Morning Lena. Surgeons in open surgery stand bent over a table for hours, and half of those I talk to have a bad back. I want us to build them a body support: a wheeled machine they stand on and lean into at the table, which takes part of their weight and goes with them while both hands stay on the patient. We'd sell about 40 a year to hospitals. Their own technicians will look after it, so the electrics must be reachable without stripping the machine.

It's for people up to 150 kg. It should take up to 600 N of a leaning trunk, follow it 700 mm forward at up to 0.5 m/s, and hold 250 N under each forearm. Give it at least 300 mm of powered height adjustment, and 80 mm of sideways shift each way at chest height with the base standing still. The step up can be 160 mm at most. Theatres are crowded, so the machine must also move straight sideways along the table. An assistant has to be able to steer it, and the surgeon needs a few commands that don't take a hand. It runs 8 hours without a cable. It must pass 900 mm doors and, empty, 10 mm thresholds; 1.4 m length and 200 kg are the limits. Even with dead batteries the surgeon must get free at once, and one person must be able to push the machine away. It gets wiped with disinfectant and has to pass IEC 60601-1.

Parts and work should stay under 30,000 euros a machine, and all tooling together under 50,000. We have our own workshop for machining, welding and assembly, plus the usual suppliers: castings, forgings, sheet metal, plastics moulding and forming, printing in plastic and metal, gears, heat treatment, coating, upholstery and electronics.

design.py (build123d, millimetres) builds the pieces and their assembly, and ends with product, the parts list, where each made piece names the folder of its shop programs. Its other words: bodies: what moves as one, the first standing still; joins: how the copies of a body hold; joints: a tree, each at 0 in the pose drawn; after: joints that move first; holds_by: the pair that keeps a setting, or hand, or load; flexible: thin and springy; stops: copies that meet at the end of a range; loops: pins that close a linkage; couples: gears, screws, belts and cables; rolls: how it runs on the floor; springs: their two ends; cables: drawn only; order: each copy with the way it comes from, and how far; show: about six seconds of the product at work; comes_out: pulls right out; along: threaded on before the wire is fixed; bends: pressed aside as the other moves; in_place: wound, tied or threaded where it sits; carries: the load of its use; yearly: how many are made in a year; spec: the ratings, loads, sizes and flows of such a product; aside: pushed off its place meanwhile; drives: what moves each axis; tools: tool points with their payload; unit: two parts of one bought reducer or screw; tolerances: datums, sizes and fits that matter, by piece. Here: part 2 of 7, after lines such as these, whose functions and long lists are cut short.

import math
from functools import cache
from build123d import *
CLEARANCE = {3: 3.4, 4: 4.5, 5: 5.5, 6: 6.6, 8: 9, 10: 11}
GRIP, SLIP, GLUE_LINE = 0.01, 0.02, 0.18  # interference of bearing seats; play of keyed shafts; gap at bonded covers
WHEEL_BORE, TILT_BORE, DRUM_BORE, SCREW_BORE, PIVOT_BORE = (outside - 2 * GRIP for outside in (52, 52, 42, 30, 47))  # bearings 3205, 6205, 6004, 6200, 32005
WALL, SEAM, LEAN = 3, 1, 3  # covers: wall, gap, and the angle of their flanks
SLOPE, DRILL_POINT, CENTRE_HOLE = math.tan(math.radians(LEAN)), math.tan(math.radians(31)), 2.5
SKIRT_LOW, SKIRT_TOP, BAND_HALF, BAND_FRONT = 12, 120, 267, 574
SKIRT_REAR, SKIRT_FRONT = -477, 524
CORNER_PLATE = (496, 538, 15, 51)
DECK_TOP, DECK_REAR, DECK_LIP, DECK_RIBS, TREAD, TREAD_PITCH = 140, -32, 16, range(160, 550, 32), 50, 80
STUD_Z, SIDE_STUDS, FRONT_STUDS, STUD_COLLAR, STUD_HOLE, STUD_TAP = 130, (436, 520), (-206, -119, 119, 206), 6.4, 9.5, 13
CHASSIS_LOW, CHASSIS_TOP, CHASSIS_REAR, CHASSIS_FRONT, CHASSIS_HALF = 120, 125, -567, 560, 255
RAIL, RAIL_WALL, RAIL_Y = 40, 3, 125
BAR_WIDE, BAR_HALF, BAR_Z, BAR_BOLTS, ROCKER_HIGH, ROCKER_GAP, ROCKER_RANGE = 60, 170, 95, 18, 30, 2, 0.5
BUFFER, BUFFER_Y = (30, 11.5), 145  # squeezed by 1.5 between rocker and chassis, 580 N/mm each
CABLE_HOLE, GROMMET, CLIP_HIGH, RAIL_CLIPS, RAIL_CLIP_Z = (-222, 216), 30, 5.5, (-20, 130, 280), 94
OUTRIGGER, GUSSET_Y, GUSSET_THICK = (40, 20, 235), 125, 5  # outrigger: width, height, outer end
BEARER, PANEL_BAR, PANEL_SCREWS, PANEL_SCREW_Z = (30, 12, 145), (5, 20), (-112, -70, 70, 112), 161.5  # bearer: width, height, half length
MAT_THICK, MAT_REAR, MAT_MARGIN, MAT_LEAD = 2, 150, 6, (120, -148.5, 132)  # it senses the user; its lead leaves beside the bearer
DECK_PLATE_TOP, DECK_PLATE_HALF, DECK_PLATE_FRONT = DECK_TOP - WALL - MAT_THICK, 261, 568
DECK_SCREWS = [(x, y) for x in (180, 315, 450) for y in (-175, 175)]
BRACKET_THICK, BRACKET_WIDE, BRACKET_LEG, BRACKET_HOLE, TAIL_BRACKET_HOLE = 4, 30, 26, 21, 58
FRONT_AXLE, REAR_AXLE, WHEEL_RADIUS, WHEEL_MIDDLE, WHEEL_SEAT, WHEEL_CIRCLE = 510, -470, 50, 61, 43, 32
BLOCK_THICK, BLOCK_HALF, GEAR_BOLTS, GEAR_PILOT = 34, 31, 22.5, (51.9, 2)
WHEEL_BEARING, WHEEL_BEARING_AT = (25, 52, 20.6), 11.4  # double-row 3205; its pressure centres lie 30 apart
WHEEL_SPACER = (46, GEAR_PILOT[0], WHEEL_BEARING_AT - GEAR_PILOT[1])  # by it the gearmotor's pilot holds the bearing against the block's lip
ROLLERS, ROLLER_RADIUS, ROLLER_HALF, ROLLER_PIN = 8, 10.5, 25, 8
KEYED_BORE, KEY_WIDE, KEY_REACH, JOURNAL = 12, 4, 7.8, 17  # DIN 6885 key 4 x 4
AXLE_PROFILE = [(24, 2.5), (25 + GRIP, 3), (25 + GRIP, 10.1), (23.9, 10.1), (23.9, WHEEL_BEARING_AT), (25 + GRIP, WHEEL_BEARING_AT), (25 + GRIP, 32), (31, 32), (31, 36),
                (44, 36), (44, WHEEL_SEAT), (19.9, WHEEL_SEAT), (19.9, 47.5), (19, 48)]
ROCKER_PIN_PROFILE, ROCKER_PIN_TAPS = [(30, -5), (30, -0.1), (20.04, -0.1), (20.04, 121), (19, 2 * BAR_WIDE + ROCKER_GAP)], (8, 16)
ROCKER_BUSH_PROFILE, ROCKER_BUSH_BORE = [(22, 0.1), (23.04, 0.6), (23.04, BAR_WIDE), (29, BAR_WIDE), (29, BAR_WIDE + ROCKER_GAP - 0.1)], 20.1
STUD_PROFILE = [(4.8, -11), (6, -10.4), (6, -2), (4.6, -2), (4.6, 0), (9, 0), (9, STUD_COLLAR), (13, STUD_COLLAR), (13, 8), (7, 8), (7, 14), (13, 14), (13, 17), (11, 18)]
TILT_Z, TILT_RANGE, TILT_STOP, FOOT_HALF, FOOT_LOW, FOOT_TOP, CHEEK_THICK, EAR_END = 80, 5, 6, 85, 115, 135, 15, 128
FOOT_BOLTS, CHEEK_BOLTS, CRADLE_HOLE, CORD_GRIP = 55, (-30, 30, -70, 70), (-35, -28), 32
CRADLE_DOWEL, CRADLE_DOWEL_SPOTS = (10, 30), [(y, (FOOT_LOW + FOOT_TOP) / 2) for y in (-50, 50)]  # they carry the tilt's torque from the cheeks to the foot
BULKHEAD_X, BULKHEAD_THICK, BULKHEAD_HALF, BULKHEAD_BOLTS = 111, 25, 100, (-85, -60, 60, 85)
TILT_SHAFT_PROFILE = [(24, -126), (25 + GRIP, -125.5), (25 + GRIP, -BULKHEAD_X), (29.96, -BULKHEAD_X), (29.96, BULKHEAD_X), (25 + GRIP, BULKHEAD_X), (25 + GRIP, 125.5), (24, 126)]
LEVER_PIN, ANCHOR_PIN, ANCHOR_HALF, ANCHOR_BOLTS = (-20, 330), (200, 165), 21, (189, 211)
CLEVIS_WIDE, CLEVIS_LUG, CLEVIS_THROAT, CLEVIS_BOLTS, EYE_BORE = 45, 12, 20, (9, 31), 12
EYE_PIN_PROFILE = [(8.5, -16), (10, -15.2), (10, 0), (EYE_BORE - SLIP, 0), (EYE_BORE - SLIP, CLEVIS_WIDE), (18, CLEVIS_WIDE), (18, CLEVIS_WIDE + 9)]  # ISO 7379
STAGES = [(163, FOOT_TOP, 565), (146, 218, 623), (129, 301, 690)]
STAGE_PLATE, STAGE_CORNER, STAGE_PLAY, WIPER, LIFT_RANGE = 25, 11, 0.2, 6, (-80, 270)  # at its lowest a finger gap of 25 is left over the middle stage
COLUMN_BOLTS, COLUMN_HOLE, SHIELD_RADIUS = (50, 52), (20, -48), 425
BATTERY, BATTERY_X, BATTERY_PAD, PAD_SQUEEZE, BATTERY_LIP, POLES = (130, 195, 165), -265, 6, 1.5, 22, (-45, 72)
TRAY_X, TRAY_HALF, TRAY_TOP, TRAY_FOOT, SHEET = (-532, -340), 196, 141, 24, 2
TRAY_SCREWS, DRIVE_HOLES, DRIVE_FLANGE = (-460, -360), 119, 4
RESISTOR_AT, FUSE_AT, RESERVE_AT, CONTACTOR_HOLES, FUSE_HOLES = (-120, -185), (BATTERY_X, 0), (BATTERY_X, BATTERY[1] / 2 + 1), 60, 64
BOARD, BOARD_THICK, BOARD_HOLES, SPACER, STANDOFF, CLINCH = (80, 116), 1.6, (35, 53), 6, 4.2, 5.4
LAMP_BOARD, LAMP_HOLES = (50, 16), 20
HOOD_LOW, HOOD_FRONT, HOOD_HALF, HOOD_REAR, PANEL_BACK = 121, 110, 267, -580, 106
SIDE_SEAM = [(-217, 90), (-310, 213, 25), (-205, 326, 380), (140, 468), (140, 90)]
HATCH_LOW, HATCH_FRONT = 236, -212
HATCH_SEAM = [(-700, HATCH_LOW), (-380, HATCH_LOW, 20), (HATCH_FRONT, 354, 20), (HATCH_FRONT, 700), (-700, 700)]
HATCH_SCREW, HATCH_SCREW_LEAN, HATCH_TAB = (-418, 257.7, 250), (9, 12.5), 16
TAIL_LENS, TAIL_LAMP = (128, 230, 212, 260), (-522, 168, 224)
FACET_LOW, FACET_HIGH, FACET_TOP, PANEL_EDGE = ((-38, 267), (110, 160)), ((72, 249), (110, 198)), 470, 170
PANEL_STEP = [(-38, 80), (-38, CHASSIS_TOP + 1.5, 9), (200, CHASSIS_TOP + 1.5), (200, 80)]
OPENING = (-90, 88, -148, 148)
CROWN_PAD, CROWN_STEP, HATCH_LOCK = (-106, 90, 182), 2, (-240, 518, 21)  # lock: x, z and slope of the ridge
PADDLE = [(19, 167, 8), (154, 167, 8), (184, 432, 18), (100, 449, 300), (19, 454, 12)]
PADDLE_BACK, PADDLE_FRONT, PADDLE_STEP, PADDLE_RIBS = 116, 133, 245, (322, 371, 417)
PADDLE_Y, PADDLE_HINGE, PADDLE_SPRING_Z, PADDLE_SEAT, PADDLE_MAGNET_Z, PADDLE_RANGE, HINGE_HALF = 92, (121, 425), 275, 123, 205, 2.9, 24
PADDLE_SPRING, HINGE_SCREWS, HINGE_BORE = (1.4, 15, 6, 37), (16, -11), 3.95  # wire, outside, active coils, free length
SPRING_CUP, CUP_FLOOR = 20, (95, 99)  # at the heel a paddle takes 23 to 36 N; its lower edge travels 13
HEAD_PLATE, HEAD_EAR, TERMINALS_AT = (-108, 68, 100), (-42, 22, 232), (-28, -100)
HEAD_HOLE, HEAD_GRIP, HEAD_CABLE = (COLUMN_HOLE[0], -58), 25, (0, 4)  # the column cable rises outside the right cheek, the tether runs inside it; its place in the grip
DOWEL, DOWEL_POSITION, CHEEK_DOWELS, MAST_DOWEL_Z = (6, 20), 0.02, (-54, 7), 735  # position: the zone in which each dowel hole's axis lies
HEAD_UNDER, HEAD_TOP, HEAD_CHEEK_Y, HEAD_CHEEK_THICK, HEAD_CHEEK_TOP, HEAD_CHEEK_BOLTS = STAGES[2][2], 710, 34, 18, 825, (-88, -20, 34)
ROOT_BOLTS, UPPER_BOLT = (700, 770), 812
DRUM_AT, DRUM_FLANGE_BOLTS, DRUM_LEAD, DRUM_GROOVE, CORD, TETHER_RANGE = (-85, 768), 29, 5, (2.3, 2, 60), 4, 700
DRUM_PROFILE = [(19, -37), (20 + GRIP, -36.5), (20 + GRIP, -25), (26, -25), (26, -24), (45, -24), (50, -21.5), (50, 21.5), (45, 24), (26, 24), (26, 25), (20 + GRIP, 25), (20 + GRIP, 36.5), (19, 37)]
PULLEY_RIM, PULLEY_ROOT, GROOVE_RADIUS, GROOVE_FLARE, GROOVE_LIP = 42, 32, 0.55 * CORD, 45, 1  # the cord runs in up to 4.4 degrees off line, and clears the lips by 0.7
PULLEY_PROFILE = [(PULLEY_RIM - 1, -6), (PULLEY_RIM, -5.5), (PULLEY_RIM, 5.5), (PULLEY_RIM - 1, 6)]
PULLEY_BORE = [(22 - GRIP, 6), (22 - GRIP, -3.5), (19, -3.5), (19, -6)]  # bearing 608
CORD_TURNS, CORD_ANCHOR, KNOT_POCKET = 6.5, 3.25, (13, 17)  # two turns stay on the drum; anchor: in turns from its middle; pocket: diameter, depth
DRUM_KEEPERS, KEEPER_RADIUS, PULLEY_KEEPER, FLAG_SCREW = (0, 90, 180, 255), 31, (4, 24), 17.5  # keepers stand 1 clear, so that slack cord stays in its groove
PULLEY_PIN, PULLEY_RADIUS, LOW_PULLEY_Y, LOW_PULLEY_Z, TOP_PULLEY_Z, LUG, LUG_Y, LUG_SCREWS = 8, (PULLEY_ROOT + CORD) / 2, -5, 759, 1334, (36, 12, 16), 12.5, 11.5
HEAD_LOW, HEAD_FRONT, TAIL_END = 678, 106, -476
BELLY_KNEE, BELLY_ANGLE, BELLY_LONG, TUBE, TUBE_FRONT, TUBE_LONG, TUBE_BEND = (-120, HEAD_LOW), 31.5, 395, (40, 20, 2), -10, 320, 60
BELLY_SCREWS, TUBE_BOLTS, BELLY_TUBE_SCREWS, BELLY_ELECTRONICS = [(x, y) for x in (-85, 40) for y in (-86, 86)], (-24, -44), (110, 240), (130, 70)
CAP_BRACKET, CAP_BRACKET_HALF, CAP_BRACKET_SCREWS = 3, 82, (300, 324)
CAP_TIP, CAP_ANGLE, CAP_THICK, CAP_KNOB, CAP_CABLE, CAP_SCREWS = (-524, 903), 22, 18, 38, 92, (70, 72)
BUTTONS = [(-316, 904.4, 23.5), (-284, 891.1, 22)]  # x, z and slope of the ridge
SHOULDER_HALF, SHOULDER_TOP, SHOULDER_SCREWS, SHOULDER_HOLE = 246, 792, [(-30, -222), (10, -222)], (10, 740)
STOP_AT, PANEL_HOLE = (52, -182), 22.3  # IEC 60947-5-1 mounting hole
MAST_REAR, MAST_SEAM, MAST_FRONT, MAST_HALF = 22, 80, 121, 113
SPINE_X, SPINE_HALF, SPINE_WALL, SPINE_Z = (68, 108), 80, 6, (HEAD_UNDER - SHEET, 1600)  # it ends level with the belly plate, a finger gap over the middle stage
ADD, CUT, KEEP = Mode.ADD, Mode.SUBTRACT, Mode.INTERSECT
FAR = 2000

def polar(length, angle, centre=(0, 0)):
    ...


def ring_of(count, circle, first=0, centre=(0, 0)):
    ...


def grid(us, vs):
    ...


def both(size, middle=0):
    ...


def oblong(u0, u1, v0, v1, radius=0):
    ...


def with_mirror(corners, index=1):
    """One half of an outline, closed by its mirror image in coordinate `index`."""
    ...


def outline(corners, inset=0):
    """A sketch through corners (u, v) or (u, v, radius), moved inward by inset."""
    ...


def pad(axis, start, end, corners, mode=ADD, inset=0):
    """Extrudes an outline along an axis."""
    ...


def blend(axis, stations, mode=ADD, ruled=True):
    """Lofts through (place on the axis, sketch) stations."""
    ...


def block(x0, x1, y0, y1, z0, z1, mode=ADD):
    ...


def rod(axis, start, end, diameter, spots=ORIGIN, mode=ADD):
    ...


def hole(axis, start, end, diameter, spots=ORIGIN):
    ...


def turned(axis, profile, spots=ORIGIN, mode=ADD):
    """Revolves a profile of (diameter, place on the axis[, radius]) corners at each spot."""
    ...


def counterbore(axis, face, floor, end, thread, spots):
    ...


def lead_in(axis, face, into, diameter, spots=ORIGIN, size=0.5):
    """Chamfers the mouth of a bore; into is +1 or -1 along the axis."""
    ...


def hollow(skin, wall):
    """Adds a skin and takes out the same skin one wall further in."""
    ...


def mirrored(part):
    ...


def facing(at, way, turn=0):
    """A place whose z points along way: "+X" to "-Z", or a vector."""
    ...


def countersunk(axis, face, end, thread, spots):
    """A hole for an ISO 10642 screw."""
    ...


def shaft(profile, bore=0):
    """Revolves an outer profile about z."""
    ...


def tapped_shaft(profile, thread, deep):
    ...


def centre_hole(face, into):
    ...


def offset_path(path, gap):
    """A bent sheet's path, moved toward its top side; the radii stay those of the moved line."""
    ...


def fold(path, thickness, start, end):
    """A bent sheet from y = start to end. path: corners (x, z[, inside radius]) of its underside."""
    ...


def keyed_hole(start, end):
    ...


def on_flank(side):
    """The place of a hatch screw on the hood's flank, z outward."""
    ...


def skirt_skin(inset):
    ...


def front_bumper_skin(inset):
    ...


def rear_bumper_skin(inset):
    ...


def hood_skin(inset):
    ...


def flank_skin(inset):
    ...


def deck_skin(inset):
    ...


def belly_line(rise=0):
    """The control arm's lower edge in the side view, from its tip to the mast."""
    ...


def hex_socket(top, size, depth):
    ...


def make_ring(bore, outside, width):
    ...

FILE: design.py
@cache
def make_output_shaft(shoulder, length):
    """z is 0 on its gearbox's face; the hub bears on its shoulder."""
    with BuildPart() as output:
        shaft([(JOURNAL, -8), (JOURNAL, shoulder), (KEYED_BORE - 2 * SLIP, shoulder), (KEYED_BORE - 2 * SLIP, length - 0.5), (KEYED_BORE - 1, length)])
        block(0, KEY_REACH - 0.1, *both(KEY_WIDE / 2 - SLIP), shoulder + 1, length - 1)
    return output.part


# ---------------------------------------------------------------- frame and wheels
def make_chassis_plate():
    with BuildPart() as plate:
        pad("Z", CHASSIS_LOW, CHASSIS_TOP, with_mirror([(CHASSIS_REAR, CHASSIS_HALF, 112), (CHASSIS_FRONT, CHASSIS_HALF, 30)]))
        for window in (oblong(*both(BULKHEAD_X - 1), *both(BULKHEAD_HALF), 6), oblong(165, 425, -90, 90, 20), oblong(-190, -150, -90, 90, 12)):
            pad("Z", CHASSIS_LOW, CHASSIS_TOP, window, CUT)
        for diameter, spots in ((CLEARANCE[8], spots_of("Bulkhead bolt") + spots_of("Anchor bolt")), (GROMMET, with_mirror([CABLE_HOLE])),
                                (5, DECK_SCREWS + spots_of("Tray screw") + spots_of("Strap screw")), (4, spots_of("Hood screw") + spots_of("Resistor screw"))):
            hole("Z", CHASSIS_LOW, CHASSIS_TOP, diameter, spots)
        countersunk("Z", CHASSIS_TOP, CHASSIS_LOW, 4, spots_of("Skirt screw"))
    return plate.part


REAR_BAR_X = REAR_AXLE + BAR_WIDE + ROCKER_GAP


def make_frame_rail():
    start, end = REAR_BAR_X + BAR_WIDE / 2, FRONT_AXLE - BAR_WIDE / 2
    with BuildPart() as rail:
        pad("X", start, end, oblong(*both(RAIL / 2), *both(RAIL / 2), 2 * RAIL_WALL))
        pad("X", start, end, oblong(*both(RAIL / 2), *both(RAIL / 2), 2 * RAIL_WALL), CUT, RAIL_WALL)
        hole("Z", -RAIL / 2, 0, 4.5)  # vent
    return rail.part


def make_outrigger():
    """It takes the tilt actuator's force into the rail."""
    wide, high, end = OUTRIGGER
    with BuildPart() as bar:
        block(*both(wide / 2), RAIL_Y + RAIL / 2, end, -high, 0)
        hole("Z", -high, 0, CLEARANCE[8], grid([0], ANCHOR_BOLTS))
    return bar.part


def make_gusset():
    """It backs the front panel against the user's heels."""
    with BuildPart() as gusset:
        pad("Y", *both(GUSSET_THICK / 2), [(-50, 0), (0, 0), (0, 65, 2), (-10, 65, 4), (-50, 8, 4)])
    return gusset.part


def make_panel_bar():
    thick, high = PANEL_BAR
    with BuildPart() as bar:
        block(-thick, 0, *both(GUSSET_Y - GUSSET_THICK / 2), *both(high / 2))
        hole("X", -thick, 0, 4, grid(PANEL_SCREWS, [0]))
    return bar.part


def make_bearer():
    """It lies over a bulkhead, and takes the column's load into both rails."""
    wide, high, half = BEARER
    with BuildPart() as bar:
        block(0, wide, *both(half), 0, high)
        countersunk("Z", high, 0, 8, grid([BULKHEAD_THICK / 2], BULKHEAD_BOLTS))
    return bar.part


def make_rocker_buffer():
    side, high = BUFFER
    with BuildPart() as buffer:
        pad("Z", 0, high, oblong(*both(side / 2), *both(side / 2), 3))
    return buffer.part


def axle_bar(top, bore):
    with BuildPart() as bar:
        block(*both(BAR_WIDE / 2), *both(BAR_HALF), -ROCKER_HIGH / 2, top)
        hole("X", *both(BAR_WIDE / 2), bore)
        for side in (1, -1):
            hole("Y", side * BAR_HALF, side * (BAR_HALF - 18), 8, grid(both(BAR_BOLTS), [0]))
    return bar.part


def make_cross_bar():
    return axle_bar(CHASSIS_LOW - BAR_Z, 20)


def make_rocker():
    return axle_bar(ROCKER_HIGH / 2, 23)


def make_rocker_bush():
    with BuildPart() as bush:
        shaft(ROCKER_BUSH_PROFILE, ROCKER_BUSH_BORE)
    return bush.part


def make_rocker_pin():
    with BuildPart() as pin:
        tapped_shaft(ROCKER_PIN_PROFILE, *ROCKER_PIN_TAPS)
    return pin.part


def make_wheel_block():
    """On the rocker, its top stops against the chassis."""
    bar, top = BAR_Z - WHEEL_RADIUS, CHASSIS_LOW - WHEEL_RADIUS - (BAR_HALF + BLOCK_THICK) * math.sin(math.radians(ROCKER_RANGE))
    with BuildPart() as housing:
        pad("Z", 0, BLOCK_THICK, oblong(*both(BLOCK_HALF), -BLOCK_HALF, top, 3))
        hole("Z", 0, BLOCK_THICK, WHEEL_SPACER[0])
        hole("Z", 0, WHEEL_BEARING_AT + WHEEL_BEARING[2], WHEEL_BORE)
        lead_in("Z", 0, 1, WHEEL_BORE)
        countersunk("Z", BLOCK_THICK, 0, 5, grid(both(GEAR_BOLTS), both(GEAR_BOLTS)))
        counterbore("Z", BLOCK_THICK, BLOCK_THICK - 9, 0, 8, grid(both(BAR_BOLTS), [bar]))
    return housing.part


def make_wheel_spacer():
    return make_ring(*WHEEL_SPACER)


def make_wheel_axle():
    with BuildPart() as axle:
        shaft(AXLE_PROFILE)
        keyed_hole(0, 50)
        hole("Z", 36, WHEEL_SEAT, 5, ring_of(4, WHEEL_CIRCLE, 45))
    return axle.part


def roller_places(hand):
    return [Rot(Z=360 * k / ROLLERS) * Pos(WHEEL_RADIUS - ROLLER_RADIUS, 0, WHEEL_MIDDLE) * Rot(X=45 * hand) for k in range(ROLLERS)]


def make_wheel_hub(hand):
    with BuildPart() as finger:
        rod("Z", *both(ROLLER_HALF + 3), ROLLER_PIN)
        for end in (1, -1):
            pad("Z", end * (ROLLER_HALF + 0.5), end * (ROLLER_HALF + 3), [(-22, -5), (4.5, -5, 4), (4.5, 5, 4), (-22, 5)])
    with BuildPart() as hub:
        rod("Z", *both(24, WHEEL_MIDDLE), 57)
        add([place * finger.part for place in roller_places(hand)])
        hole("Z", 0, WHEEL_SEAT, 46)
        hole("Z", 0, 100, 20)
        hole("Z", WHEEL_SEAT + 9, 100, 46)
        hole("Z", 0, 100, CLEARANCE[5], ring_of(4, WHEEL_CIRCLE, 45))
    return hub.part


def make_roller():
    end = ROLLER_RADIUS - 3.5
    with BuildPart() as roller:
        with BuildSketch(Plane.XZ):
            with BuildLine():
                ThreePointArc((end, -ROLLER_HALF), (ROLLER_RADIUS, 0), (end, ROLLER_HALF))
                Polyline((end, ROLLER_HALF), (ROLLER_PIN / 2, ROLLER_HALF), (ROLLER_PIN / 2, -ROLLER_HALF), (end, -ROLLER_HALF))
            make_face()
        revolve()
    return roller.part


def make_wheel_gearmotor():
    with BuildPart() as motor:
        pad("Z", -12, 0, oblong(-28, 28, -28, 28, 3))
        shaft([(40, -158), (40, -143), (50, -143), (50, -119), (GEAR_PILOT[0], -119), GEAR_PILOT])
        pad("Z", -118, -60, oblong(-28, 28, -28, 28, 9))
        hole("Z", -8, GEAR_PILOT[1], JOURNAL + 0.1)
        hole("Z", -12, 0, 5, grid(both(GEAR_BOLTS), both(GEAR_BOLTS)))
        block(-36, -28, -8, 8, -112, -92)  # keyed plug
    return motor.part


# ---------------------------------------------------------------- deck and plinth
def make_deck_plate():
    with BuildPart() as plate:
        pad("Z", CHASSIS_TOP, DECK_PLATE_TOP, with_mirror([(BULKHEAD_X + BEARER[0] + 7, BEARER[2] + 7, 6), (116, BEARER[2] + 7, 4), (116, 166, 6), (-14, DECK_PLATE_HALF, 3), (DECK_PLATE_FRONT, DECK_PLATE_HALF, 37)]))
        countersunk("Z", DECK_PLATE_TOP, CHASSIS_TOP, 5, DECK_SCREWS)
        for side in (1, -1):
            hole("Y", side * DECK_PLATE_HALF, side * (DECK_PLATE_HALF - STUD_TAP), 6, grid(SIDE_STUDS, [STUD_Z]))
        hole("X", DECK_PLATE_FRONT, DECK_PLATE_FRONT - STUD_TAP, 6, grid(FRONT_STUDS, [STUD_Z]))
    return plate.part


def make_deck_mat():
    (x, y, z), top = MAT_LEAD, DECK_PLATE_TOP + MAT_THICK
    with BuildPart() as mat:
        pad("Z", DECK_PLATE_TOP, top, with_mirror([(MAT_REAR, DECK_PLATE_HALF - MAT_MARGIN, 4), (DECK_PLATE_FRONT - MAT_MARGIN, DECK_PLATE_HALF - MAT_MARGIN, 31)]))
        pad("Y", *both(2.5, y), [(x, z - 4), (x + 20, z - 4), (x + 20, DECK_PLATE_TOP), (MAT_REAR, DECK_PLATE_TOP), (MAT_REAR, top), (x, top)])  # keyed plug
    return mat.part


def deck_cutout():
    """Where the hood stands in the deck cover."""
    (x0, y0), (x1, y1) = FACET_LOW
    return with_mirror([(-150, y0 + 33), (x0 - 36, y0 + 33), (x1 + 1.5, y1 + 10.5, 12)])


def make_deck_cover():
    with BuildPart() as cover:
        hollow(deck_skin, WALL)
        block(DECK_REAR, FAR, -FAR, FAR, SKIRT_TOP + SEAM, FAR, KEEP)
        pad("Z", 0, 200, deck_cutout(), CUT)
        hole("Y", -FAR, FAR, STUD_HOLE, grid(SIDE_STUDS, [STUD_Z]))
        hole("X", SKIRT_FRONT, FAR, STUD_HOLE, grid(FRONT_STUDS, [STUD_Z]))
    return cover.part


def make_stud():
    with BuildPart() as stud:
        shaft(STUD_PROFILE)
        hole("Z", STUD_PROFILE[-1][1] - 2, STUD_PROFILE[-1][1], 2, ring_of(2, 7.5))  # for a pin spanner
    return stud.part


@cache
def make_right_skirt():
    with BuildPart() as skirt:
        hollow(skirt_skin, WALL)
        block(SKIRT_REAR, SKIRT_FRONT, -FAR, -BAND_HALF + WALL + 1, SKIRT_LOW, SKIRT_TOP, KEEP)
    return skirt.part


def make_left_skirt():
    return mirrored(make_right_skirt())


def make_front_bumper():
    with BuildPart() as bumper:
        hollow(front_bumper_skin, WALL)
        block(SKIRT_FRONT + SEAM, FAR, -FAR, FAR, SKIRT_LOW, SKIRT_TOP, KEEP)
    return bumper.part


def rear_cutout():
    """Where the hood stands in the rear bumper."""
    return with_mirror([(HOOD_REAR + 2, HOOD_HALF + 1.5, 126), (SKIRT_REAR + 60, HOOD_HALF + 1.5)])


def make_rear_bumper():
    with BuildPart() as bumper:
        hollow(rear_bumper_skin, WALL)
        block(-FAR, SKIRT_REAR - SEAM, -FAR, FAR, SKIRT_LOW, FAR, KEEP)
        pad("Z", 0, 200, rear_cutout(), CUT)
    return bumper.part


def make_corner_plate():
    x0, x1, z0, z1 = CORNER_PLATE
    half, high = (x1 - x0) / 2, (z1 - z0) / 2
    with BuildPart() as plate:
        pad("Z", 0, 4, oblong(*both(half), *both(high), 3))
        chamfer(plate.edges().group_by(Axis.Z)[-1], 1)
        for x in both(9):
            pad("Z", 2, 4, oblong(*both(1.5, x), -4, 4, 1.4), CUT)
    return plate.part


def bracket_path(foot, lean):
    """A foot along x, whose leg rises at x = 0 and leans outward."""
    return [(-foot, 0), (0, 0, BRACKET_THICK), polar(BRACKET_LEG, 90 - lean)]


SKIRT_BRACKET_PATH, TAIL_BRACKET_PATH, HOOD_BRACKET_PATH = (bracket_path(at + 8, lean) for at, lean in ((BRACKET_HOLE, LEAN), (TAIL_BRACKET_HOLE, LEAN), (BRACKET_HOLE, -LEAN)))


def cover_bracket(path, at, bore):
    with BuildPart() as bracket:
        fold(path, BRACKET_THICK, *both(BRACKET_WIDE / 2))
        hole("Z", 0, BRACKET_THICK, bore, [(-at, 0)])
    return bracket.part


def make_skirt_bracket():
    return cover_bracket(SKIRT_BRACKET_PATH, BRACKET_HOLE, 4)


def make_tail_bracket():
    return cover_bracket(TAIL_BRACKET_PATH, TAIL_BRACKET_HOLE, 4)


def make_hood_bracket():
    return cover_bracket(HOOD_BRACKET_PATH, BRACKET_HOLE, CLEARANCE[4])


# ---------------------------------------------------------------- cradle and column
def make_bulkhead():
    top = CHASSIS_LOW - TILT_Z
    with BuildPart() as bulkhead:
        pad("Z", 0, BULKHEAD_THICK, with_mirror([(BULKHEAD_HALF - 4, top, 2), (BULKHEAD_HALF - 4, 12, 8), (30, -38, 25)], 0))
        hole("Z", 0, BULKHEAD_THICK, 44)
        hole("Z", 0, 15, TILT_BORE)
        lead_in("Z", 0, 1, TILT_BORE)
        hole("Y", top, top - 21, 8, grid(BULKHEAD_BOLTS, [BULKHEAD_THICK / 2]))
    return bulkhead.part


def make_tilt_shaft():
    with BuildPart() as axle:
        shaft(TILT_SHAFT_PROFILE)
        centre_hole(TILT_SHAFT_PROFILE[0][1], 1)
    return axle.part


def make_column_foot():
    with BuildPart() as foot:
        pad("Z", FOOT_LOW, FOOT_TOP, oblong(*both(FOOT_HALF), *both(FOOT_HALF), 3))
        hole("Z", FOOT_LOW, FOOT_TOP, CLEARANCE[10], grid(both(FOOT_BOLTS), both(FOOT_BOLTS)))
        hole("Z", FOOT_LOW, FOOT_TOP, CORD_GRIP, [CRADLE_HOLE])
        for end in (1, -1):
            hole("X", end * FOOT_HALF, end * (FOOT_HALF - 18), 8, grid(CHEEK_BOLTS, [(FOOT_LOW + FOOT_TOP) / 2]))
            hole("X", end * FOOT_HALF, end * (FOOT_HALF - 17), CRADLE_DOWEL[0], CRADLE_DOWEL_SPOTS)
    return foot.part


def cradle_cheek(keel, crown):
    """keel: the left half of its lower edge, from the middle outward."""
    with BuildPart() as cheek:
        pad("X", 0, CHEEK_THICK, [*with_mirror([(FOOT_HALF, FOOT_TOP + 2, 4), *keel[::-1]], 0)[::-1], *crown])
        hole("X", 0, CHEEK_THICK, 30, [(0, TILT_Z)])
        hole("X", 0, CHEEK_THICK, CLEARANCE[8], grid(CHEEK_BOLTS, [(FOOT_LOW + FOOT_TOP) / 2]))
        hole("X", 0, CHEEK_THICK, CRADLE_DOWEL[0], CRADLE_DOWEL_SPOTS)
        hole("Z", TILT_Z - 28, TILT_Z, 6, [(CHEEK_THICK / 2, 0)])
    return cheek.part


def make_front_cheek():
    """Its ears stop the tilt under the frame's rails."""
    tip, root = ((y, TILT_Z - y * math.tan(math.radians(TILT_STOP))) for y in (EAR_END, FOOT_HALF))
    return cradle_cheek([(20, TILT_Z - 28, 8), (38, TILT_Z - 40, 8), (EAR_END, TILT_Z - 40, 8), (*tip, 2), (*root, 8)], [])


def make_lever_cheek():
    y, z = LEVER_PIN
    with BuildPart() as cheek:
        add(cradle_cheek([(24, TILT_Z - 28, 15), (FOOT_HALF, FOOT_LOW - 4, 8)],
                         [(45, FOOT_TOP + 20, 30), (y + 18, z + 15, 15), (y - 20, z + 46, 12), (y - 48, z + 12, 12), (-60, FOOT_TOP + 20, 30)]))
        hole("X", 0, CHEEK_THICK, 10, [LEVER_PIN])
        hole("X", 0, CHEEK_THICK, 8, spots_of("Clevis bolt", "X"))
    return cheek.part


def clevis_fork(half, mouth, back):
    """A fork for one of the actuator's eyes: its pin runs along z from 0, and its back lies toward +y."""
    near, far = CLEVIS_LUG, CLEVIS_WIDE - CLEVIS_LUG
    pad("X", *both(half), [(-mouth, 0, 1), (back, 0, 1), (back, CLEVIS_WIDE, 1), (-mouth, CLEVIS_WIDE, 1), (-mouth, far, 1),
                           (CLEVIS_THROAT, far, 6.5), (CLEVIS_THROAT, near, 6.5), (-mouth, near, 1)])
    hole("Z", 0, CLEVIS_WIDE, EYE_BORE)


def make_clevis():
    across_bolts, behind = CLEVIS_BOLTS
    with BuildPart() as clevis:
        clevis_fork(across_bolts + 9, 14, behind + 11)
        hole("Z", 0, CLEVIS_WIDE, CLEARANCE[8], grid(both(across_bolts), [behind]))
    return clevis.part


def make_actuator_anchor():
    y, z = ANCHOR_PIN
    with BuildPart() as anchor:
        clevis_fork(ANCHOR_HALF, 14, z - CHASSIS_TOP)
        hole("Y", CLEVIS_THROAT - 2, z - CHASSIS_TOP, 8, grid([bolt - y for bolt in ANCHOR_BOLTS], [CLEVIS_WIDE / 2]))
    return anchor.part


def make_eye_pin():
    with BuildPart() as pin:
        shaft(EYE_PIN_PROFILE)
        hex_socket(EYE_PIN_PROFILE[-1][1], 6, 5)
    return pin.part


ACTUATOR_LONG = math.dist(LEVER_PIN, ANCHOR_PIN)


def make_tilt_actuator():
    with BuildPart() as actuator:
        pad("X", -10, 10, [(-13, -13, 12), (13, -13, 12), (13, 30), (-13, 30)])
        pad("Z", 28, 72, oblong(-74, 20, -25, 25, 19))
        rod("Z", 72, 225, 36)
        rod("Z", 72, 175, 48, [(-48, 0)])
        hole("X", -10, 10, EYE_BORE)
        hole("Z", 84, 225, 22.1)
    return actuator.part


def make_tilt_rod():
    with BuildPart() as piston:
        rod("Z", 111, ACTUATOR_LONG - 16, 22)
        pad("X", -10, 10, [(-10, ACTUATOR_LONG - 18), (10, ACTUATOR_LONG - 18), (12, ACTUATOR_LONG + 12, 11), (-12, ACTUATOR_LONG + 12, 11)])
        hole("X", -10, 10, EYE_BORE, [(0, ACTUATOR_LONG)])
    return piston.part


def stage_section(width):
    half, cut = width / 2, width / 2 - STAGE_CORNER
    return with_mirror([(half, cut), (cut, half), (-cut, half), (-half, cut)])


def stage_bore(stage):
    return stage_section(STAGES[stage + 1][0] + 2 * STAGE_PLAY if stage < 2 else 117)


def make_column_base():
    width, foot, top = STAGES[0]
    with BuildPart() as stage:
        pad("Z", foot, top - WIPER, stage_section(width))
        pad("Z", foot + STAGE_PLATE, top, stage_bore(0), CUT)
        hole("Z", foot, foot + STAGE_PLATE, 10, grid(both(FOOT_BOLTS), both(FOOT_BOLTS)))
        hole("Z", foot, foot + STAGE_PLATE, CORD_GRIP, [CRADLE_HOLE])
    return stage.part


def make_column_middle():
    width, foot, top = STAGES[1]
    with BuildPart() as stage:
        pad("Z", foot, top - WIPER, stage_section(width))
        pad("Z", foot, top, stage_bore(1), CUT)
        hole("X", width / 2 - 3, width / 2, 14, [(8, top - 34)])
    return stage.part


def make_column_top():
    width, foot, top = STAGES[2]
    with BuildPart() as stage:
        pad("Z", foot, top, stage_section(width))
        pad("Z", foot, top - STAGE_PLATE, stage_bore(2), CUT)
        rod("Z", foot, top - STAGE_PLATE, 32, [(-20, 15)])  # nut tube
        hole("Z", foot, top - STAGE_PLATE, 20.2, [(-20, 15)])
        hole("Z", top - STAGE_PLATE + 2, top, 10, grid(both(COLUMN_BOLTS[0]), both(COLUMN_BOLTS[1])))
        hole("Z", top - STAGE_PLATE, top, HEAD_GRIP, [COLUMN_HOLE])
    return stage.part


def make_column_wiper(stage):
    width, _, top = STAGES[stage]
    with BuildPart() as wiper:
        pad("Z", top - WIPER, top, stage_section(width))
        pad("Z", top - WIPER, top, stage_bore(stage), CUT)
    return wiper.part


def make_column_drive():
    floor = FOOT_TOP + STAGE_PLATE
    with BuildPart() as drive:
        pad("Z", floor, floor + 38, oblong(-44, 48, -8, 46, 18))
        rod("Z", floor + 38, floor + 165, 46, [(26, 24)])
        rod("Z", floor + 38, STAGES[2][2] - STAGE_PLATE + LIFT_RANGE[0], 20, [(-20, 15)])
    return drive.part


def make_column_shield():
    with BuildPart() as shield:
        rod("X", -97, 93, 2 * SHIELD_RADIUS, [(0, TILT_Z)])
        hole("X", -97, 93, 2 * (SHIELD_RADIUS - WALL), [(0, TILT_Z)])
        block(-FAR, FAR, -150, 150, 400, FAR, KEEP)
        pad("Z", TILT_Z + SHIELD_RADIUS - 22, TILT_Z + SHIELD_RADIUS + 4, stage_section(STAGES[0][0]), inset=-WALL)
        pad("Z", 400, 600, stage_section(STAGES[0][0]), CUT, -0.1)
    return shield.part


# ---------------------------------------------------------------- supply and control
def hat_path(half, high, foot):
    """The underside of a hat section, from foot to foot."""
    return [(-half - foot, 0), (-half, 0, SHEET), (-half, high, SHEET), (half, high, SHEET), (half, 0, SHEET), (half + foot, 0)]


STRAP_HIGH, LIP_X = SHEET + BATTERY[2] + BATTERY_PAD - PAD_SQUEEZE, BATTERY[0] / 2 + 2 * SHEET
BATTERY_TRAY_PATH = [(-LIP_X, BATTERY_LIP), (-LIP_X, 0, SHEET), (LIP_X, 0, SHEET), (LIP_X, BATTERY_LIP)]
TRAY_PATH, BATTERY_STRAP_PATH = hat_path(TRAY_HALF, TRAY_TOP - SHEET - CHASSIS_TOP, TRAY_FOOT), hat_path(BATTERY[1] + 3, STRAP_HIGH, TRAY_FOOT + 4)


def make_tray():
    """Its x lies across the machine."""
    with BuildPart() as tray:
        fold(TRAY_PATH, SHEET, -TRAY_X[1], -TRAY_X[0])
        for name, diameter in (("Tray screw", CLEARANCE[5]), ("Unit screw", CLINCH), ("Board screw", STANDOFF)):
            hole("Z", 0, 30, diameter, [(y, -x) for x, y in spots_of(name)])
    return tray.part


def make_battery_tray():
    """Its lips hold the batteries fore and aft."""
    with BuildPart() as tray:
        fold(BATTERY_TRAY_PATH, SHEET, *both(BATTERY[1] - 5))
    return tray.part


def make_pole_cap():
    with BuildPart() as cap:
        turned("Z", [(16, 0), (21, 0), (21, 13, 3), (8, 13), (8, 10), (16, 10)])
    return cap.part

def make_battery_strap():
    with BuildPart() as strap:
        fold(BATTERY_STRAP_PATH, SHEET, -20, 20)
        hole("Z", 0, SHEET, CLEARANCE[5], [(y, 0) for _, y in spots_of("Strap screw")])
        hole("Z", STRAP_HIGH, STRAP_HIGH + SHEET, CLINCH, [(y, 0) for _, y in spots_of("Fuse screw")])
    return strap.part


def make_battery_pad():
    with BuildPart() as strip:
        pad("Z", 0, BATTERY_PAD, oblong(-20, 20, -45, 45, 3))
        hole("Z", 0, BATTERY_PAD, 10, grid([0], both(FUSE_HOLES / 2)))  # for the reserve battery's clinch nuts
    return strip.part


def make_battery():
    deep, wide, high = BATTERY
    with BuildPart() as battery:
        pad("Z", 0, high, oblong(*both(deep / 2), *both(wide / 2), 6))
        pad("Z", high - 22, high - 20, outline(oblong(*both(deep), *both(wide))) - outline(oblong(*both(deep / 2), *both(wide / 2), 6), 1), CUT)
        rod("Z", high, high + 10, 16, grid(POLES[:1], both(POLES[1])))
    return battery.part


def flanged_unit(deep, wide, high, holes):
    with BuildPart() as unit:
        pad("Z", 0, DRIVE_FLANGE, oblong(*both(deep / 2), *both(holes / 2 + 5), 3))
        pad("Z", DRIVE_FLANGE, high, oblong(*both(deep / 2), *both(wide / 2), 3))
        hole("Z", 0, DRIVE_FLANGE, CLEARANCE[4], grid([0], both(holes / 2)))
    return unit.part


def make_servo_drive():
    with BuildPart() as drive:
        add(flanged_unit(78, 106, 24, DRIVE_HOLES))
        for x in both(28):
            for y in (-34, 0, 34):
                block(*both(6, x), *both(13, y), 24, 32)  # keyed plugs
        for x in range(-14, 15, 7):
            block(*both(1, x), -48, 48, 24, 30)
    return drive.part


def make_fuse_box():
    with BuildPart() as box:
        add(flanged_unit(76, 106, 36, DRIVE_HOLES))
        for x in both(28):
            block(*both(6, x), -46, 46, 36, 44)  # keyed plugs
        for y in range(-40, 41, 16):
            block(-10, 10, *both(2.5, y), 36, 48)  # blade fuses
    return box.part


def panel_fitting():
    shaft([(20, -26), (20, -12), (22, -12), (22, 0.1), (26, 0.1), (24, 1.5)])


def make_main_switch():
    with BuildPart() as switch:
        panel_fitting()
        turned("Z", [(17, 0.5), (18, 0.5), (18, 1.5), (17, 1.5)], mode=CUT)
    return switch.part


def make_charging_socket():
    with BuildPart() as socket:
        panel_fitting()
        hole("Z", -10, 1.5, 3.2, ring_of(3, 8, 90))
    return socket.part


def make_contactor():
    with BuildPart() as contactor:
        add(flanged_unit(40, 42, 48, CONTACTOR_HOLES))
        rod("Z", 48, 58, 8, grid([0], both(12)))
    return contactor.part


def make_fuse_holder():
    with BuildPart() as holder:
        add(flanged_unit(24, 52, 20, FUSE_HOLES))
        rod("Z", 20, 28, 8, grid([0], both(15)))
    return holder.part


def make_brake_resistor():
    return flanged_unit(40, 106, 20, DRIVE_HOLES)


def make_reserve_battery():
    return flanged_unit(46, 52, 58, FUSE_HOLES)


def make_terminal_block():
    with BuildPart() as terminals:
        add(flanged_unit(24, 52, 18, FUSE_HOLES))
        for y in (-17, 0, 17):
            block(-9, 9, *both(7, y), 18, 24)  # keyed plugs
    return terminals.part


def make_controller_board():
    with BuildPart() as board:
        pad("Z", 0, BOARD_THICK, oblong(*both(BOARD[0] / 2), *both(BOARD[1] / 2)))
        hole("Z", 0, BOARD_THICK, 3.2, grid(both(BOARD_HOLES[0]), both(BOARD_HOLES[1])))
    return board.part


def make_lamp_board():
    with BuildPart() as board:
        pad("Z", 0, BOARD_THICK, oblong(*both(LAMP_BOARD[0] / 2), *both(LAMP_BOARD[1] / 2)))
        hole("Z", 0, BOARD_THICK, 2.7, grid(both(LAMP_HOLES), [0]))
    return board.part


# ---------------------------------------------------------------- hood
HATCH_TOP = Pos(HATCH_LOCK[0], 0, HATCH_LOCK[1]) * Rot(Y=-HATCH_LOCK[2])


def lens_window(side):
    y0, y1, z0, z1 = TAIL_LENS
    return oblong(side * y0, side * y1, z0, z1, 10)


def make_hood():
    with BuildPart() as hood:
        hollow(hood_skin, WALL)
        block(SKIRT_REAR + GLUE_LINE, PANEL_BACK - GLUE_LINE, *both(HOOD_HALF - 0.6), HOOD_LOW, FAR, KEEP)
        pad("Y", -FAR, FAR, SIDE_SEAM, CUT)
        pad("Y", -FAR, FAR, HATCH_SEAM, CUT)
        pad("Z", 400, 600, oblong(*OPENING, 9), CUT)
    return hood.part


def make_tail_cover():
    with BuildPart() as cover:
        hollow(hood_skin, WALL)
        block(-FAR, SKIRT_REAR, -FAR, FAR, HOOD_LOW, HATCH_LOW, KEEP)
        for side in (1, -1):
            pad("X", -700, -400, lens_window(side), CUT)
        with Locations(*REAR_PLACES):
            Cylinder(PANEL_HOLE / 2, 20, mode=CUT)
    return cover.part


def make_hatch():
    half = HOOD_HALF - (HATCH_LOW - HOOD_LOW) * SLOPE - 0.7
    with BuildPart() as hatch:
        hollow(hood_skin, WALL)
        pad("Y", *both(half), HATCH_SEAM, KEEP, SEAM)
        with Locations(on_flank(-1), on_flank(1), HATCH_TOP):
            Cylinder(CLEARANCE[4] / 2, 20, mode=CUT)
    return hatch.part


@cache
def make_right_hatch_tab():
    with BuildPart() as blank:
        pad("Z", -HATCH_TAB, 0, oblong(-12, 12, -34, 8, 4))
        hole("Z", -HATCH_TAB, 0, 5)
    with BuildPart() as tab:
        add(on_flank(-1) * blank.part)
        add(hood_skin(WALL), mode=KEEP)
    return tab.part


def make_hatch_ledge():
    with BuildPart() as ledge:
        pad("Z", 500, 600, oblong(HATCH_LOCK[0] - 12, HATCH_FRONT + 24, -40, 40, 6))
        add(hood_skin(WALL), mode=KEEP)
        with Locations(HATCH_TOP):
            Cylinder(5 / 2, 80, mode=CUT)
    return ledge.part


def make_left_hatch_tab():
    return mirrored(make_right_hatch_tab())


@cache
def make_right_side_panel():
    with BuildPart() as panel:
        hollow(flank_skin, WALL)
        block(-FAR, PANEL_BACK - GLUE_LINE, -FAR, -PANEL_EDGE, HOOD_LOW, FAR, KEEP)
        pad("Y", -FAR, FAR, SIDE_SEAM, KEEP, SEAM)
        pad("Y", -FAR, FAR, PANEL_STEP, CUT)
    return panel.part


def make_left_side_panel():
    return mirrored(make_right_side_panel())


def make_front_panel():
    arch = section(hood_skin(0), Plane.YZ.offset(PANEL_BACK)).face()
    with BuildPart() as panel:
        extrude(arch, amount=HOOD_FRONT - PANEL_BACK, dir=(1, 0, 0))
        pad("X", 0, 200, with_mirror([(FACET_LOW[1][1] + 4, CHASSIS_TOP + 1), (FACET_HIGH[1][1] + 6, FACET_TOP), (FACET_HIGH[1][1] + 20, 600)], 0), KEEP)
        pad("X", 0, 200, oblong(*both(BEARER[2] + 6), 100, 146, 4), CUT)
        hole("X", 0, 200, SPRING_CUP + 0.3, PADDLE_SPOTS)
        countersunk("X", HOOD_FRONT, PANEL_BACK, 4, spots_of("Panel screw", "X"))
        hole("X", 0, 200, 4.2, spots_of("Hinge screw", "X"))
    return panel.part


@cache
def make_left_tail_lens():
    x, y, z = TAIL_LAMP
    with BuildPart() as lens:
        hollow(hood_skin, WALL)
        pad("X", -700, -400, lens_window(1), KEEP, 0.1)
        block(-FAR, 0, 0, FAR, 0, HATCH_LOW, KEEP)
        with BuildPart():
            rod("X", -600, x, 6, grid(both(LAMP_HOLES, y), [z]))
            add(hood_skin(WALL / 2), mode=KEEP)
        hole("X", x - 7, x, 1.7, grid(both(LAMP_HOLES, y), [z]))
    return lens.part


def make_right_tail_lens():
    return mirrored(make_left_tail_lens())


@cache
def make_left_paddle():
    def skin(inset):
        with BuildPart() as body:
            blend("X", [(PADDLE_BACK - inset, outline(PADDLE, inset)), (PADDLE_FRONT - 4 - inset, outline(PADDLE, inset + 1)), (PADDLE_FRONT - inset, outline(PADDLE, inset + 5))])
            pad("Y", 0, 300, [(PADDLE_FRONT - 6 - inset, 100), (PADDLE_FRONT - 6 - inset, PADDLE_STEP - 4), (PADDLE_FRONT + 6 - inset, PADDLE_STEP + 12), (160, 100)], CUT)
        return body.part

    with BuildPart() as paddle:
        hollow(skin, 2.5)
        for z in PADDLE_RIBS:
            outer = 128 + z / 11
            rib = [(30, z + 3), (95, z + 1, 250), (outer, z - 14), (outer + 1, z - 10), (95, z + 5, 250), (30, z + 7)]
            blend("X", [(PADDLE_FRONT - 0.5, outline(rib)), (PADDLE_FRONT + 1.5, outline(rib, 1))])
        for y in both(HINGE_HALF + 5.5, PADDLE_Y):  # hinge lugs
            block(PADDLE_BACK, PADDLE_FRONT - 1, *both(5, y), *both(6, PADDLE_HINGE[1]))
        hole("Y", 0, PADDLE_Y + 45, 4.3, [PADDLE_HINGE])
        toe = HOOD_FRONT + (PADDLE_HINGE[1] - PADDLE[0][1]) * math.sin(math.radians(PADDLE_RANGE))
        pad("Y", 0, 300, [(100, 150), (toe, 150), (toe, PADDLE[0][1]), (PADDLE_BACK - 0.5, 400), (100, 400)], CUT)  # room to swing in
        rod("X", PADDLE_SEAT, PADDLE_FRONT - 1, 16, [(PADDLE_Y, PADDLE_SPRING_Z)])
        hole("X", PADDLE_SEAT, PADDLE_FRONT - 2, 5, [(PADDLE_Y, PADDLE_SPRING_Z)])
    return paddle.part


def make_right_paddle():
    return mirrored(make_left_paddle())


def make_paddle_hinge():
    reach = PADDLE_HINGE[0] - HOOD_FRONT
    with BuildPart() as hinge:
        pad("Y", *both(HINGE_HALF), [(-reach, -18), (2, -18), (5.5, 0, 6), (2, 8), (-reach, 8)])
        hole("Y", *both(HINGE_HALF), HINGE_BORE)
        hole("X", -reach, 0, 2.7, grid(both(HINGE_SCREWS[0]), HINGE_SCREWS[1:]))
    return hinge.part


def make_paddle_spring():
    wire, outside = PADDLE_SPRING[:2]
    return make_ring(outside - 2 * wire, outside, PADDLE_SEAT - CUP_FLOOR[1])


def make_spring_cup():
    (under, floor), bore = CUP_FLOOR, PADDLE_SPRING[1] + 1.2
    with BuildPart() as cup:
        turned("Z", [(0, under), (SPRING_CUP, under), (SPRING_CUP, HOOD_FRONT), (SPRING_CUP + 6, HOOD_FRONT), (SPRING_CUP + 6, HOOD_FRONT + 1.5), (bore, HOOD_FRONT + 1.5), (bore, floor), (0, floor)])
        pad("Z", under, floor, oblong(-2.3, 2.3, -4.3, 4.3, 2.2), CUT)
    return cup.part


def make_magnet(diameter, thick):
    with BuildPart() as magnet:
        rod("Z", 0, thick, diameter)
    return magnet.part


def make_heel_switch():
    with BuildPart() as switch:
        pad("Z", 0, 7, oblong(-16, 16, -8, 8, 2))
    return switch.part


# ---------------------------------------------------------------- column head and winch
def make_head_plate():
    """Its ears carry the shoulders."""
    (rear, front, half), (heel, toe, tip) = HEAD_PLATE, HEAD_EAR
    with BuildPart() as plate:
        pad("Z", HEAD_UNDER, HEAD_TOP, with_mirror([(rear, half, 6), (heel, half, 6), (heel, tip, 6), (toe, tip, 6), (toe, half, 6), (front, half, 6)]))
        hole("Z", HEAD_UNDER, HEAD_TOP, HEAD_GRIP, [HEAD_HOLE])
        countersunk("Z", HEAD_UNDER, HEAD_TOP, 8, spots_of("Head cheek bolt"))
        for diameter, spots in ((CLEARANCE[10], spots_of("Head bolt")), (8, spots_of("Tube bolt")), (5, BELLY_SCREWS), (CLEARANCE[4], spots_of("Shoulder screw")),
                                (DOWEL[0], grid(CHEEK_DOWELS, both(HEAD_CHEEK_Y)))):
            hole("Z", HEAD_UNDER, HEAD_TOP, diameter, spots)
        hole("Z", HEAD_TOP - 9, HEAD_TOP, 4, spots_of("Terminal screw"))
        hole("X", front, front - 18, 10, grid(both(HEAD_CHEEK_Y), ROOT_BOLTS[:1]))
    return plate.part


KEEPER_SPOTS = [polar(KEEPER_RADIUS, angle, DRUM_AT) for angle in DRUM_KEEPERS]


def make_head_cheek():
    x, z = DRUM_AT
    faces = both(HEAD_CHEEK_THICK / 2)
    with BuildPart() as cheek:
        pad("Y", *faces, [(x - 38, HEAD_TOP, 3), (SPINE_X[0], HEAD_TOP, 1), (SPINE_X[0], HEAD_CHEEK_TOP, 1), (20, HEAD_CHEEK_TOP, 30), (x - 38, z + 36, 8)])
        pad("Y", *faces, oblong(-38, 34, HEAD_TOP + 32, z + 24, 12), CUT)
        hole("Y", *faces, DRUM_BORE, [DRUM_AT])
        lead_in("Y", faces[0], 1, DRUM_BORE, [DRUM_AT])
        lead_in("Y", faces[1], -1, DRUM_BORE, [DRUM_AT])
        hole("Y", *faces, 5, grid(both(DRUM_FLANGE_BOLTS, x), both(DRUM_FLANGE_BOLTS, z)))
        hole("Z", HEAD_TOP, HEAD_TOP + 17, 8, grid(HEAD_CHEEK_BOLTS, [0]))
        hole("X", SPINE_X[0], SPINE_X[0] - 18, 10, [(0, ROOT_BOLTS[1])])
        hole("X", SPINE_X[0], SPINE_X[0] - 18, 8, [(0, UPPER_BOLT)])
        hole("Y", *faces, DOWEL[0], KEEPER_SPOTS)
        hole("Z", HEAD_TOP, HEAD_TOP + 12, DOWEL[0], grid(CHEEK_DOWELS, [0]))
        hole("X", SPINE_X[0], SPINE_X[0] - 17, DOWEL[0], [(0, MAST_DOWEL_Z)])
    return cheek.part


def make_drum():
    """The cord passes through it to a stopper knot, which is reached from outside."""
    outside = max(d for d, _ in DRUM_PROFILE) / 2
    tip, deep, angle = DRUM_GROOVE
    mouth = tip / 2 + (deep + 0.3) * math.tan(math.radians(angle / 2))
    groove = Plane.XZ * outline([(outside - deep, -tip / 2), (outside + 0.3, -mouth), (outside + 0.3, mouth), (outside - deep, tip / 2)])
    turn = Solid.sweep(groove, Wire([Edge.make_helix(DRUM_LEAD, DRUM_LEAD, outside)]), is_frenet=True)
    with BuildPart() as drum:
        shaft(DRUM_PROFILE)
        for k in range(-6, 6):
            add(Pos(Z=k * DRUM_LEAD) * turn, mode=CUT)
        keyed_hole(-40, 40)
        hole("Y", *both(outside), CORD + 0.5, [(0, CORD_ANCHOR * DRUM_LEAD)])
        floor = KNOT_POCKET[1] - outside
        turned("Y", [(0, -outside), (KNOT_POCKET[0], -outside), (KNOT_POCKET[0], floor - KNOT_POCKET[0] / 2 * DRILL_POINT), (0, floor)], [(0, CORD_ANCHOR * DRUM_LEAD)], CUT)
    return drum.part


def winch_flange():
    pad("Z", 0, 8, oblong(-35, 35, -35, 35, 4))
    turned("Z", [(34, -6), (41.9, -6), (41.9, 0), (34, 0)])
    hole("Z", 0, 8, CLEARANCE[5], grid(both(DRUM_FLANGE_BOLTS), both(DRUM_FLANGE_BOLTS)))


def make_winch_gearmotor():
    with BuildPart() as motor:
        winch_flange()
        rod("Z", 8, 66, 56)
        rod("X", 0, 42, 46, [(0, 38)])
        pad("X", 42, 150, oblong(-30, 30, 8, 68, 7))
        block(118, 140, -40, -30, 30, 46)  # keyed plug
        hole("Z", 0, 8, JOURNAL + 0.1)
    return motor.part


def make_winch_brake():
    with BuildPart() as brake:
        winch_flange()
        shaft([(68, 8), (68, 52), (38, 52), (38, 70)])
        hole("Z", 0, 8, JOURNAL + 0.1)
    return brake.part


def pulley_groove():
    """Lip, root and lip of the groove, as (diameter, z, radius) corners."""
    flank = math.radians(GROOVE_FLARE / 2)
    apex = PULLEY_ROOT + 2 * GROOVE_RADIUS * (1 - 1 / math.sin(flank))
    mouth = (PULLEY_RIM - apex) / 2 * math.tan(flank)
    return [(PULLEY_RIM, -mouth, GROOVE_LIP), (apex, 0, GROOVE_RADIUS), (PULLEY_RIM, mouth, GROOVE_LIP)]


def make_pulley():
    with BuildPart() as pulley:
        turned("Z", [*PULLEY_PROFILE[:2], *pulley_groove(), *PULLEY_PROFILE[2:], *PULLEY_BORE])
    return pulley.part


def lug_block(reach):
    long, wide, high = LUG
    pad("Y", *both(wide / 2), oblong(-long / 2, reach, 0, high, 1))
    hole("Z", 0, high, CLEARANCE[5], grid(both(LUG_SCREWS), [0]))


def make_pulley_lug():
    keeper, at = PULLEY_KEEPER
    with BuildPart() as lug:
        lug_block(at + 5)
        for diameter, x in ((PULLEY_PIN, 0), (3, FLAG_SCREW), (keeper, at)):
            hole("Y", -FAR, FAR, diameter, [(x, LUG[2] / 2)])
    return lug.part


def make_load_pin():
    """Its flag is screwed to the lug, and sets the measuring axis to the cord's resultant."""
    with BuildPart() as pin:
        shaft([(7, -2 * LUG_Y - LUG[1]), (PULLEY_PIN - SLIP, 0.5 - 2 * LUG_Y - LUG[1]), (PULLEY_PIN - SLIP, 0), (13, 0), (13, 4.5)])
        pad("Z", 0, 2, oblong(-4, 4, 0, FLAG_SCREW + 4, 3))
        hole("Z", 0, 2, CLEARANCE[3], [(0, FLAG_SCREW)])
    return pin.part


# ---------------------------------------------------------------- control arm
BELLY_FOLD = belly_line(HEAD_UNDER - SHEET - HEAD_LOW)[1][:2]
BELLY_PATH = [polar(BELLY_LONG, 180 - BELLY_ANGLE, BELLY_FOLD), (*BELLY_FOLD, 4), (HEAD_FRONT - 8, HEAD_UNDER - SHEET)]
BELLY_CORNER = offset_path(BELLY_PATH, SHEET)[1][:2]
TUBE_KNEE = (BELLY_CORNER[0] - (HEAD_TOP - HEAD_UNDER) / math.tan(math.radians(BELLY_ANGLE)), HEAD_TOP)
TUBE_PATH = [polar(TUBE_LONG, 180 - BELLY_ANGLE, TUBE_KNEE), (*TUBE_KNEE, TUBE_BEND - TUBE[1] / 2), (TUBE_FRONT, HEAD_TOP)]


def on_belly(along, y):
    """A place on the sloping floor of the control arm."""
    x, z = polar(along, 180 - BELLY_ANGLE, BELLY_CORNER)
    return Pos(x, y, z) * Rot(Y=BELLY_ANGLE)


def make_control_tube():
    wide, high, wall = TUBE
    with BuildPart() as tube:
        fold(TUBE_PATH, high, *both(wide / 2))
        with BuildPart(mode=CUT):
            start, knee, end = offset_path(TUBE_PATH, wall)
            fold([start, (*knee[:2], TUBE_PATH[1][2] + wall), end], high - 2 * wall, *both(wide / 2 - wall))
        counterbore("Z", HEAD_TOP + high, HEAD_TOP + high / 2, HEAD_TOP, 8, spots_of("Tube bolt"))
        with Locations(*[on_belly(along, 0) for along in BELLY_TUBE_SCREWS]):
            Cylinder(3.3 / 2, 3 * wall, mode=CUT)
        with Locations(*FASTENERS["Cap bracket screw"][3]):
            Cylinder(CLEARANCE[5] / 2, 3 * high, mode=CUT)
    return tube.part


def make_belly_plate():
    column = STAGES[2][0] / 2 + 2
    with BuildPart() as plate:
        fold(BELLY_PATH, SHEET, -300, 300)
        pad("Z", 600, 1000, with_mirror([(-500, 86), (-331, 116), (-199, 137), (-130, 143), (-48, 143, 3), (-48, 238, 5), (60, 238, 15), (78, 150), (HEAD_FRONT - 9, 141),
                                         (HEAD_FRONT - 9, MAST_HALF + 2), (60, MAST_HALF + 2, 3), (60, column, 3), (-column, column, 6)]), KEEP)
        hole("Z", 600, HEAD_UNDER, CLEARANCE[5], BELLY_SCREWS)
        hole("Z", 600, HEAD_UNDER, CLEARANCE[4], with_mirror(SHOULDER_SCREWS))
        with Locations(*[on_belly(along, 0) for along in BELLY_TUBE_SCREWS]):
            Cylinder(CLEARANCE[4] / 2, 10, mode=CUT)
        with Locations(RELEASE):
            Cylinder(PANEL_HOLE / 2, 10, mode=CUT)
        for name, diameter in (("Head drive screw", CLINCH), ("Head board screw", STANDOFF), ("Cap bracket screw", CLEARANCE[5])):
            with Locations(*FASTENERS[name][3]):
                Cylinder(diameter / 2, 30, mode=CUT)
    return plate.part


def cap_place(along, depth=0):
    x, z = polar(along, CAP_ANGLE, polar(depth, CAP_ANGLE - 90, CAP_TIP))
    return Pos(x, 0, z) * Rot(Y=-CAP_ANGLE)


CAP_SCREW_PLACES = [cap_place(CAP_SCREWS[0], CAP_THICK) * facing((0, y, 0), "-Z") for y in both(CAP_SCREWS[1])]
BUTTON_PLACES = [Pos(x, 0, z) * Rot(Y=slope) for x, z, slope in BUTTONS]


CAP_BRACKET_PATH = [(place.position.X, place.position.Z, *radius) for place, *radius in (
    (cap_place(CAP_SCREWS[0] - 12, CAP_THICK + WALL + CAP_BRACKET),), (cap_place(CAP_CABLE + 22, CAP_THICK + WALL + CAP_BRACKET), CAP_BRACKET),
    (on_belly(CAP_BRACKET_SCREWS[1] + 20, 0) * Pos(Z=TUBE[1]), CAP_BRACKET), (on_belly(CAP_BRACKET_SCREWS[0] - 10, 0) * Pos(Z=TUBE[1]),))]


def make_cap_bracket():
    """It ties the cap and the shell's tip to the control tube."""
    with BuildPart() as bracket:
        fold(CAP_BRACKET_PATH, CAP_BRACKET, *both(CAP_BRACKET_HALF))
        for places, diameter in ((CAP_SCREW_PLACES, CLEARANCE[4]), ([cap_place(CAP_CABLE, CAP_THICK)], 16), ([on_belly(along, 0) * Pos(Z=TUBE[1]) for along in CAP_BRACKET_SCREWS], 5)):
            with Locations(*places):
                Cylinder(diameter / 2, 14, mode=CUT)
    return bracket.part
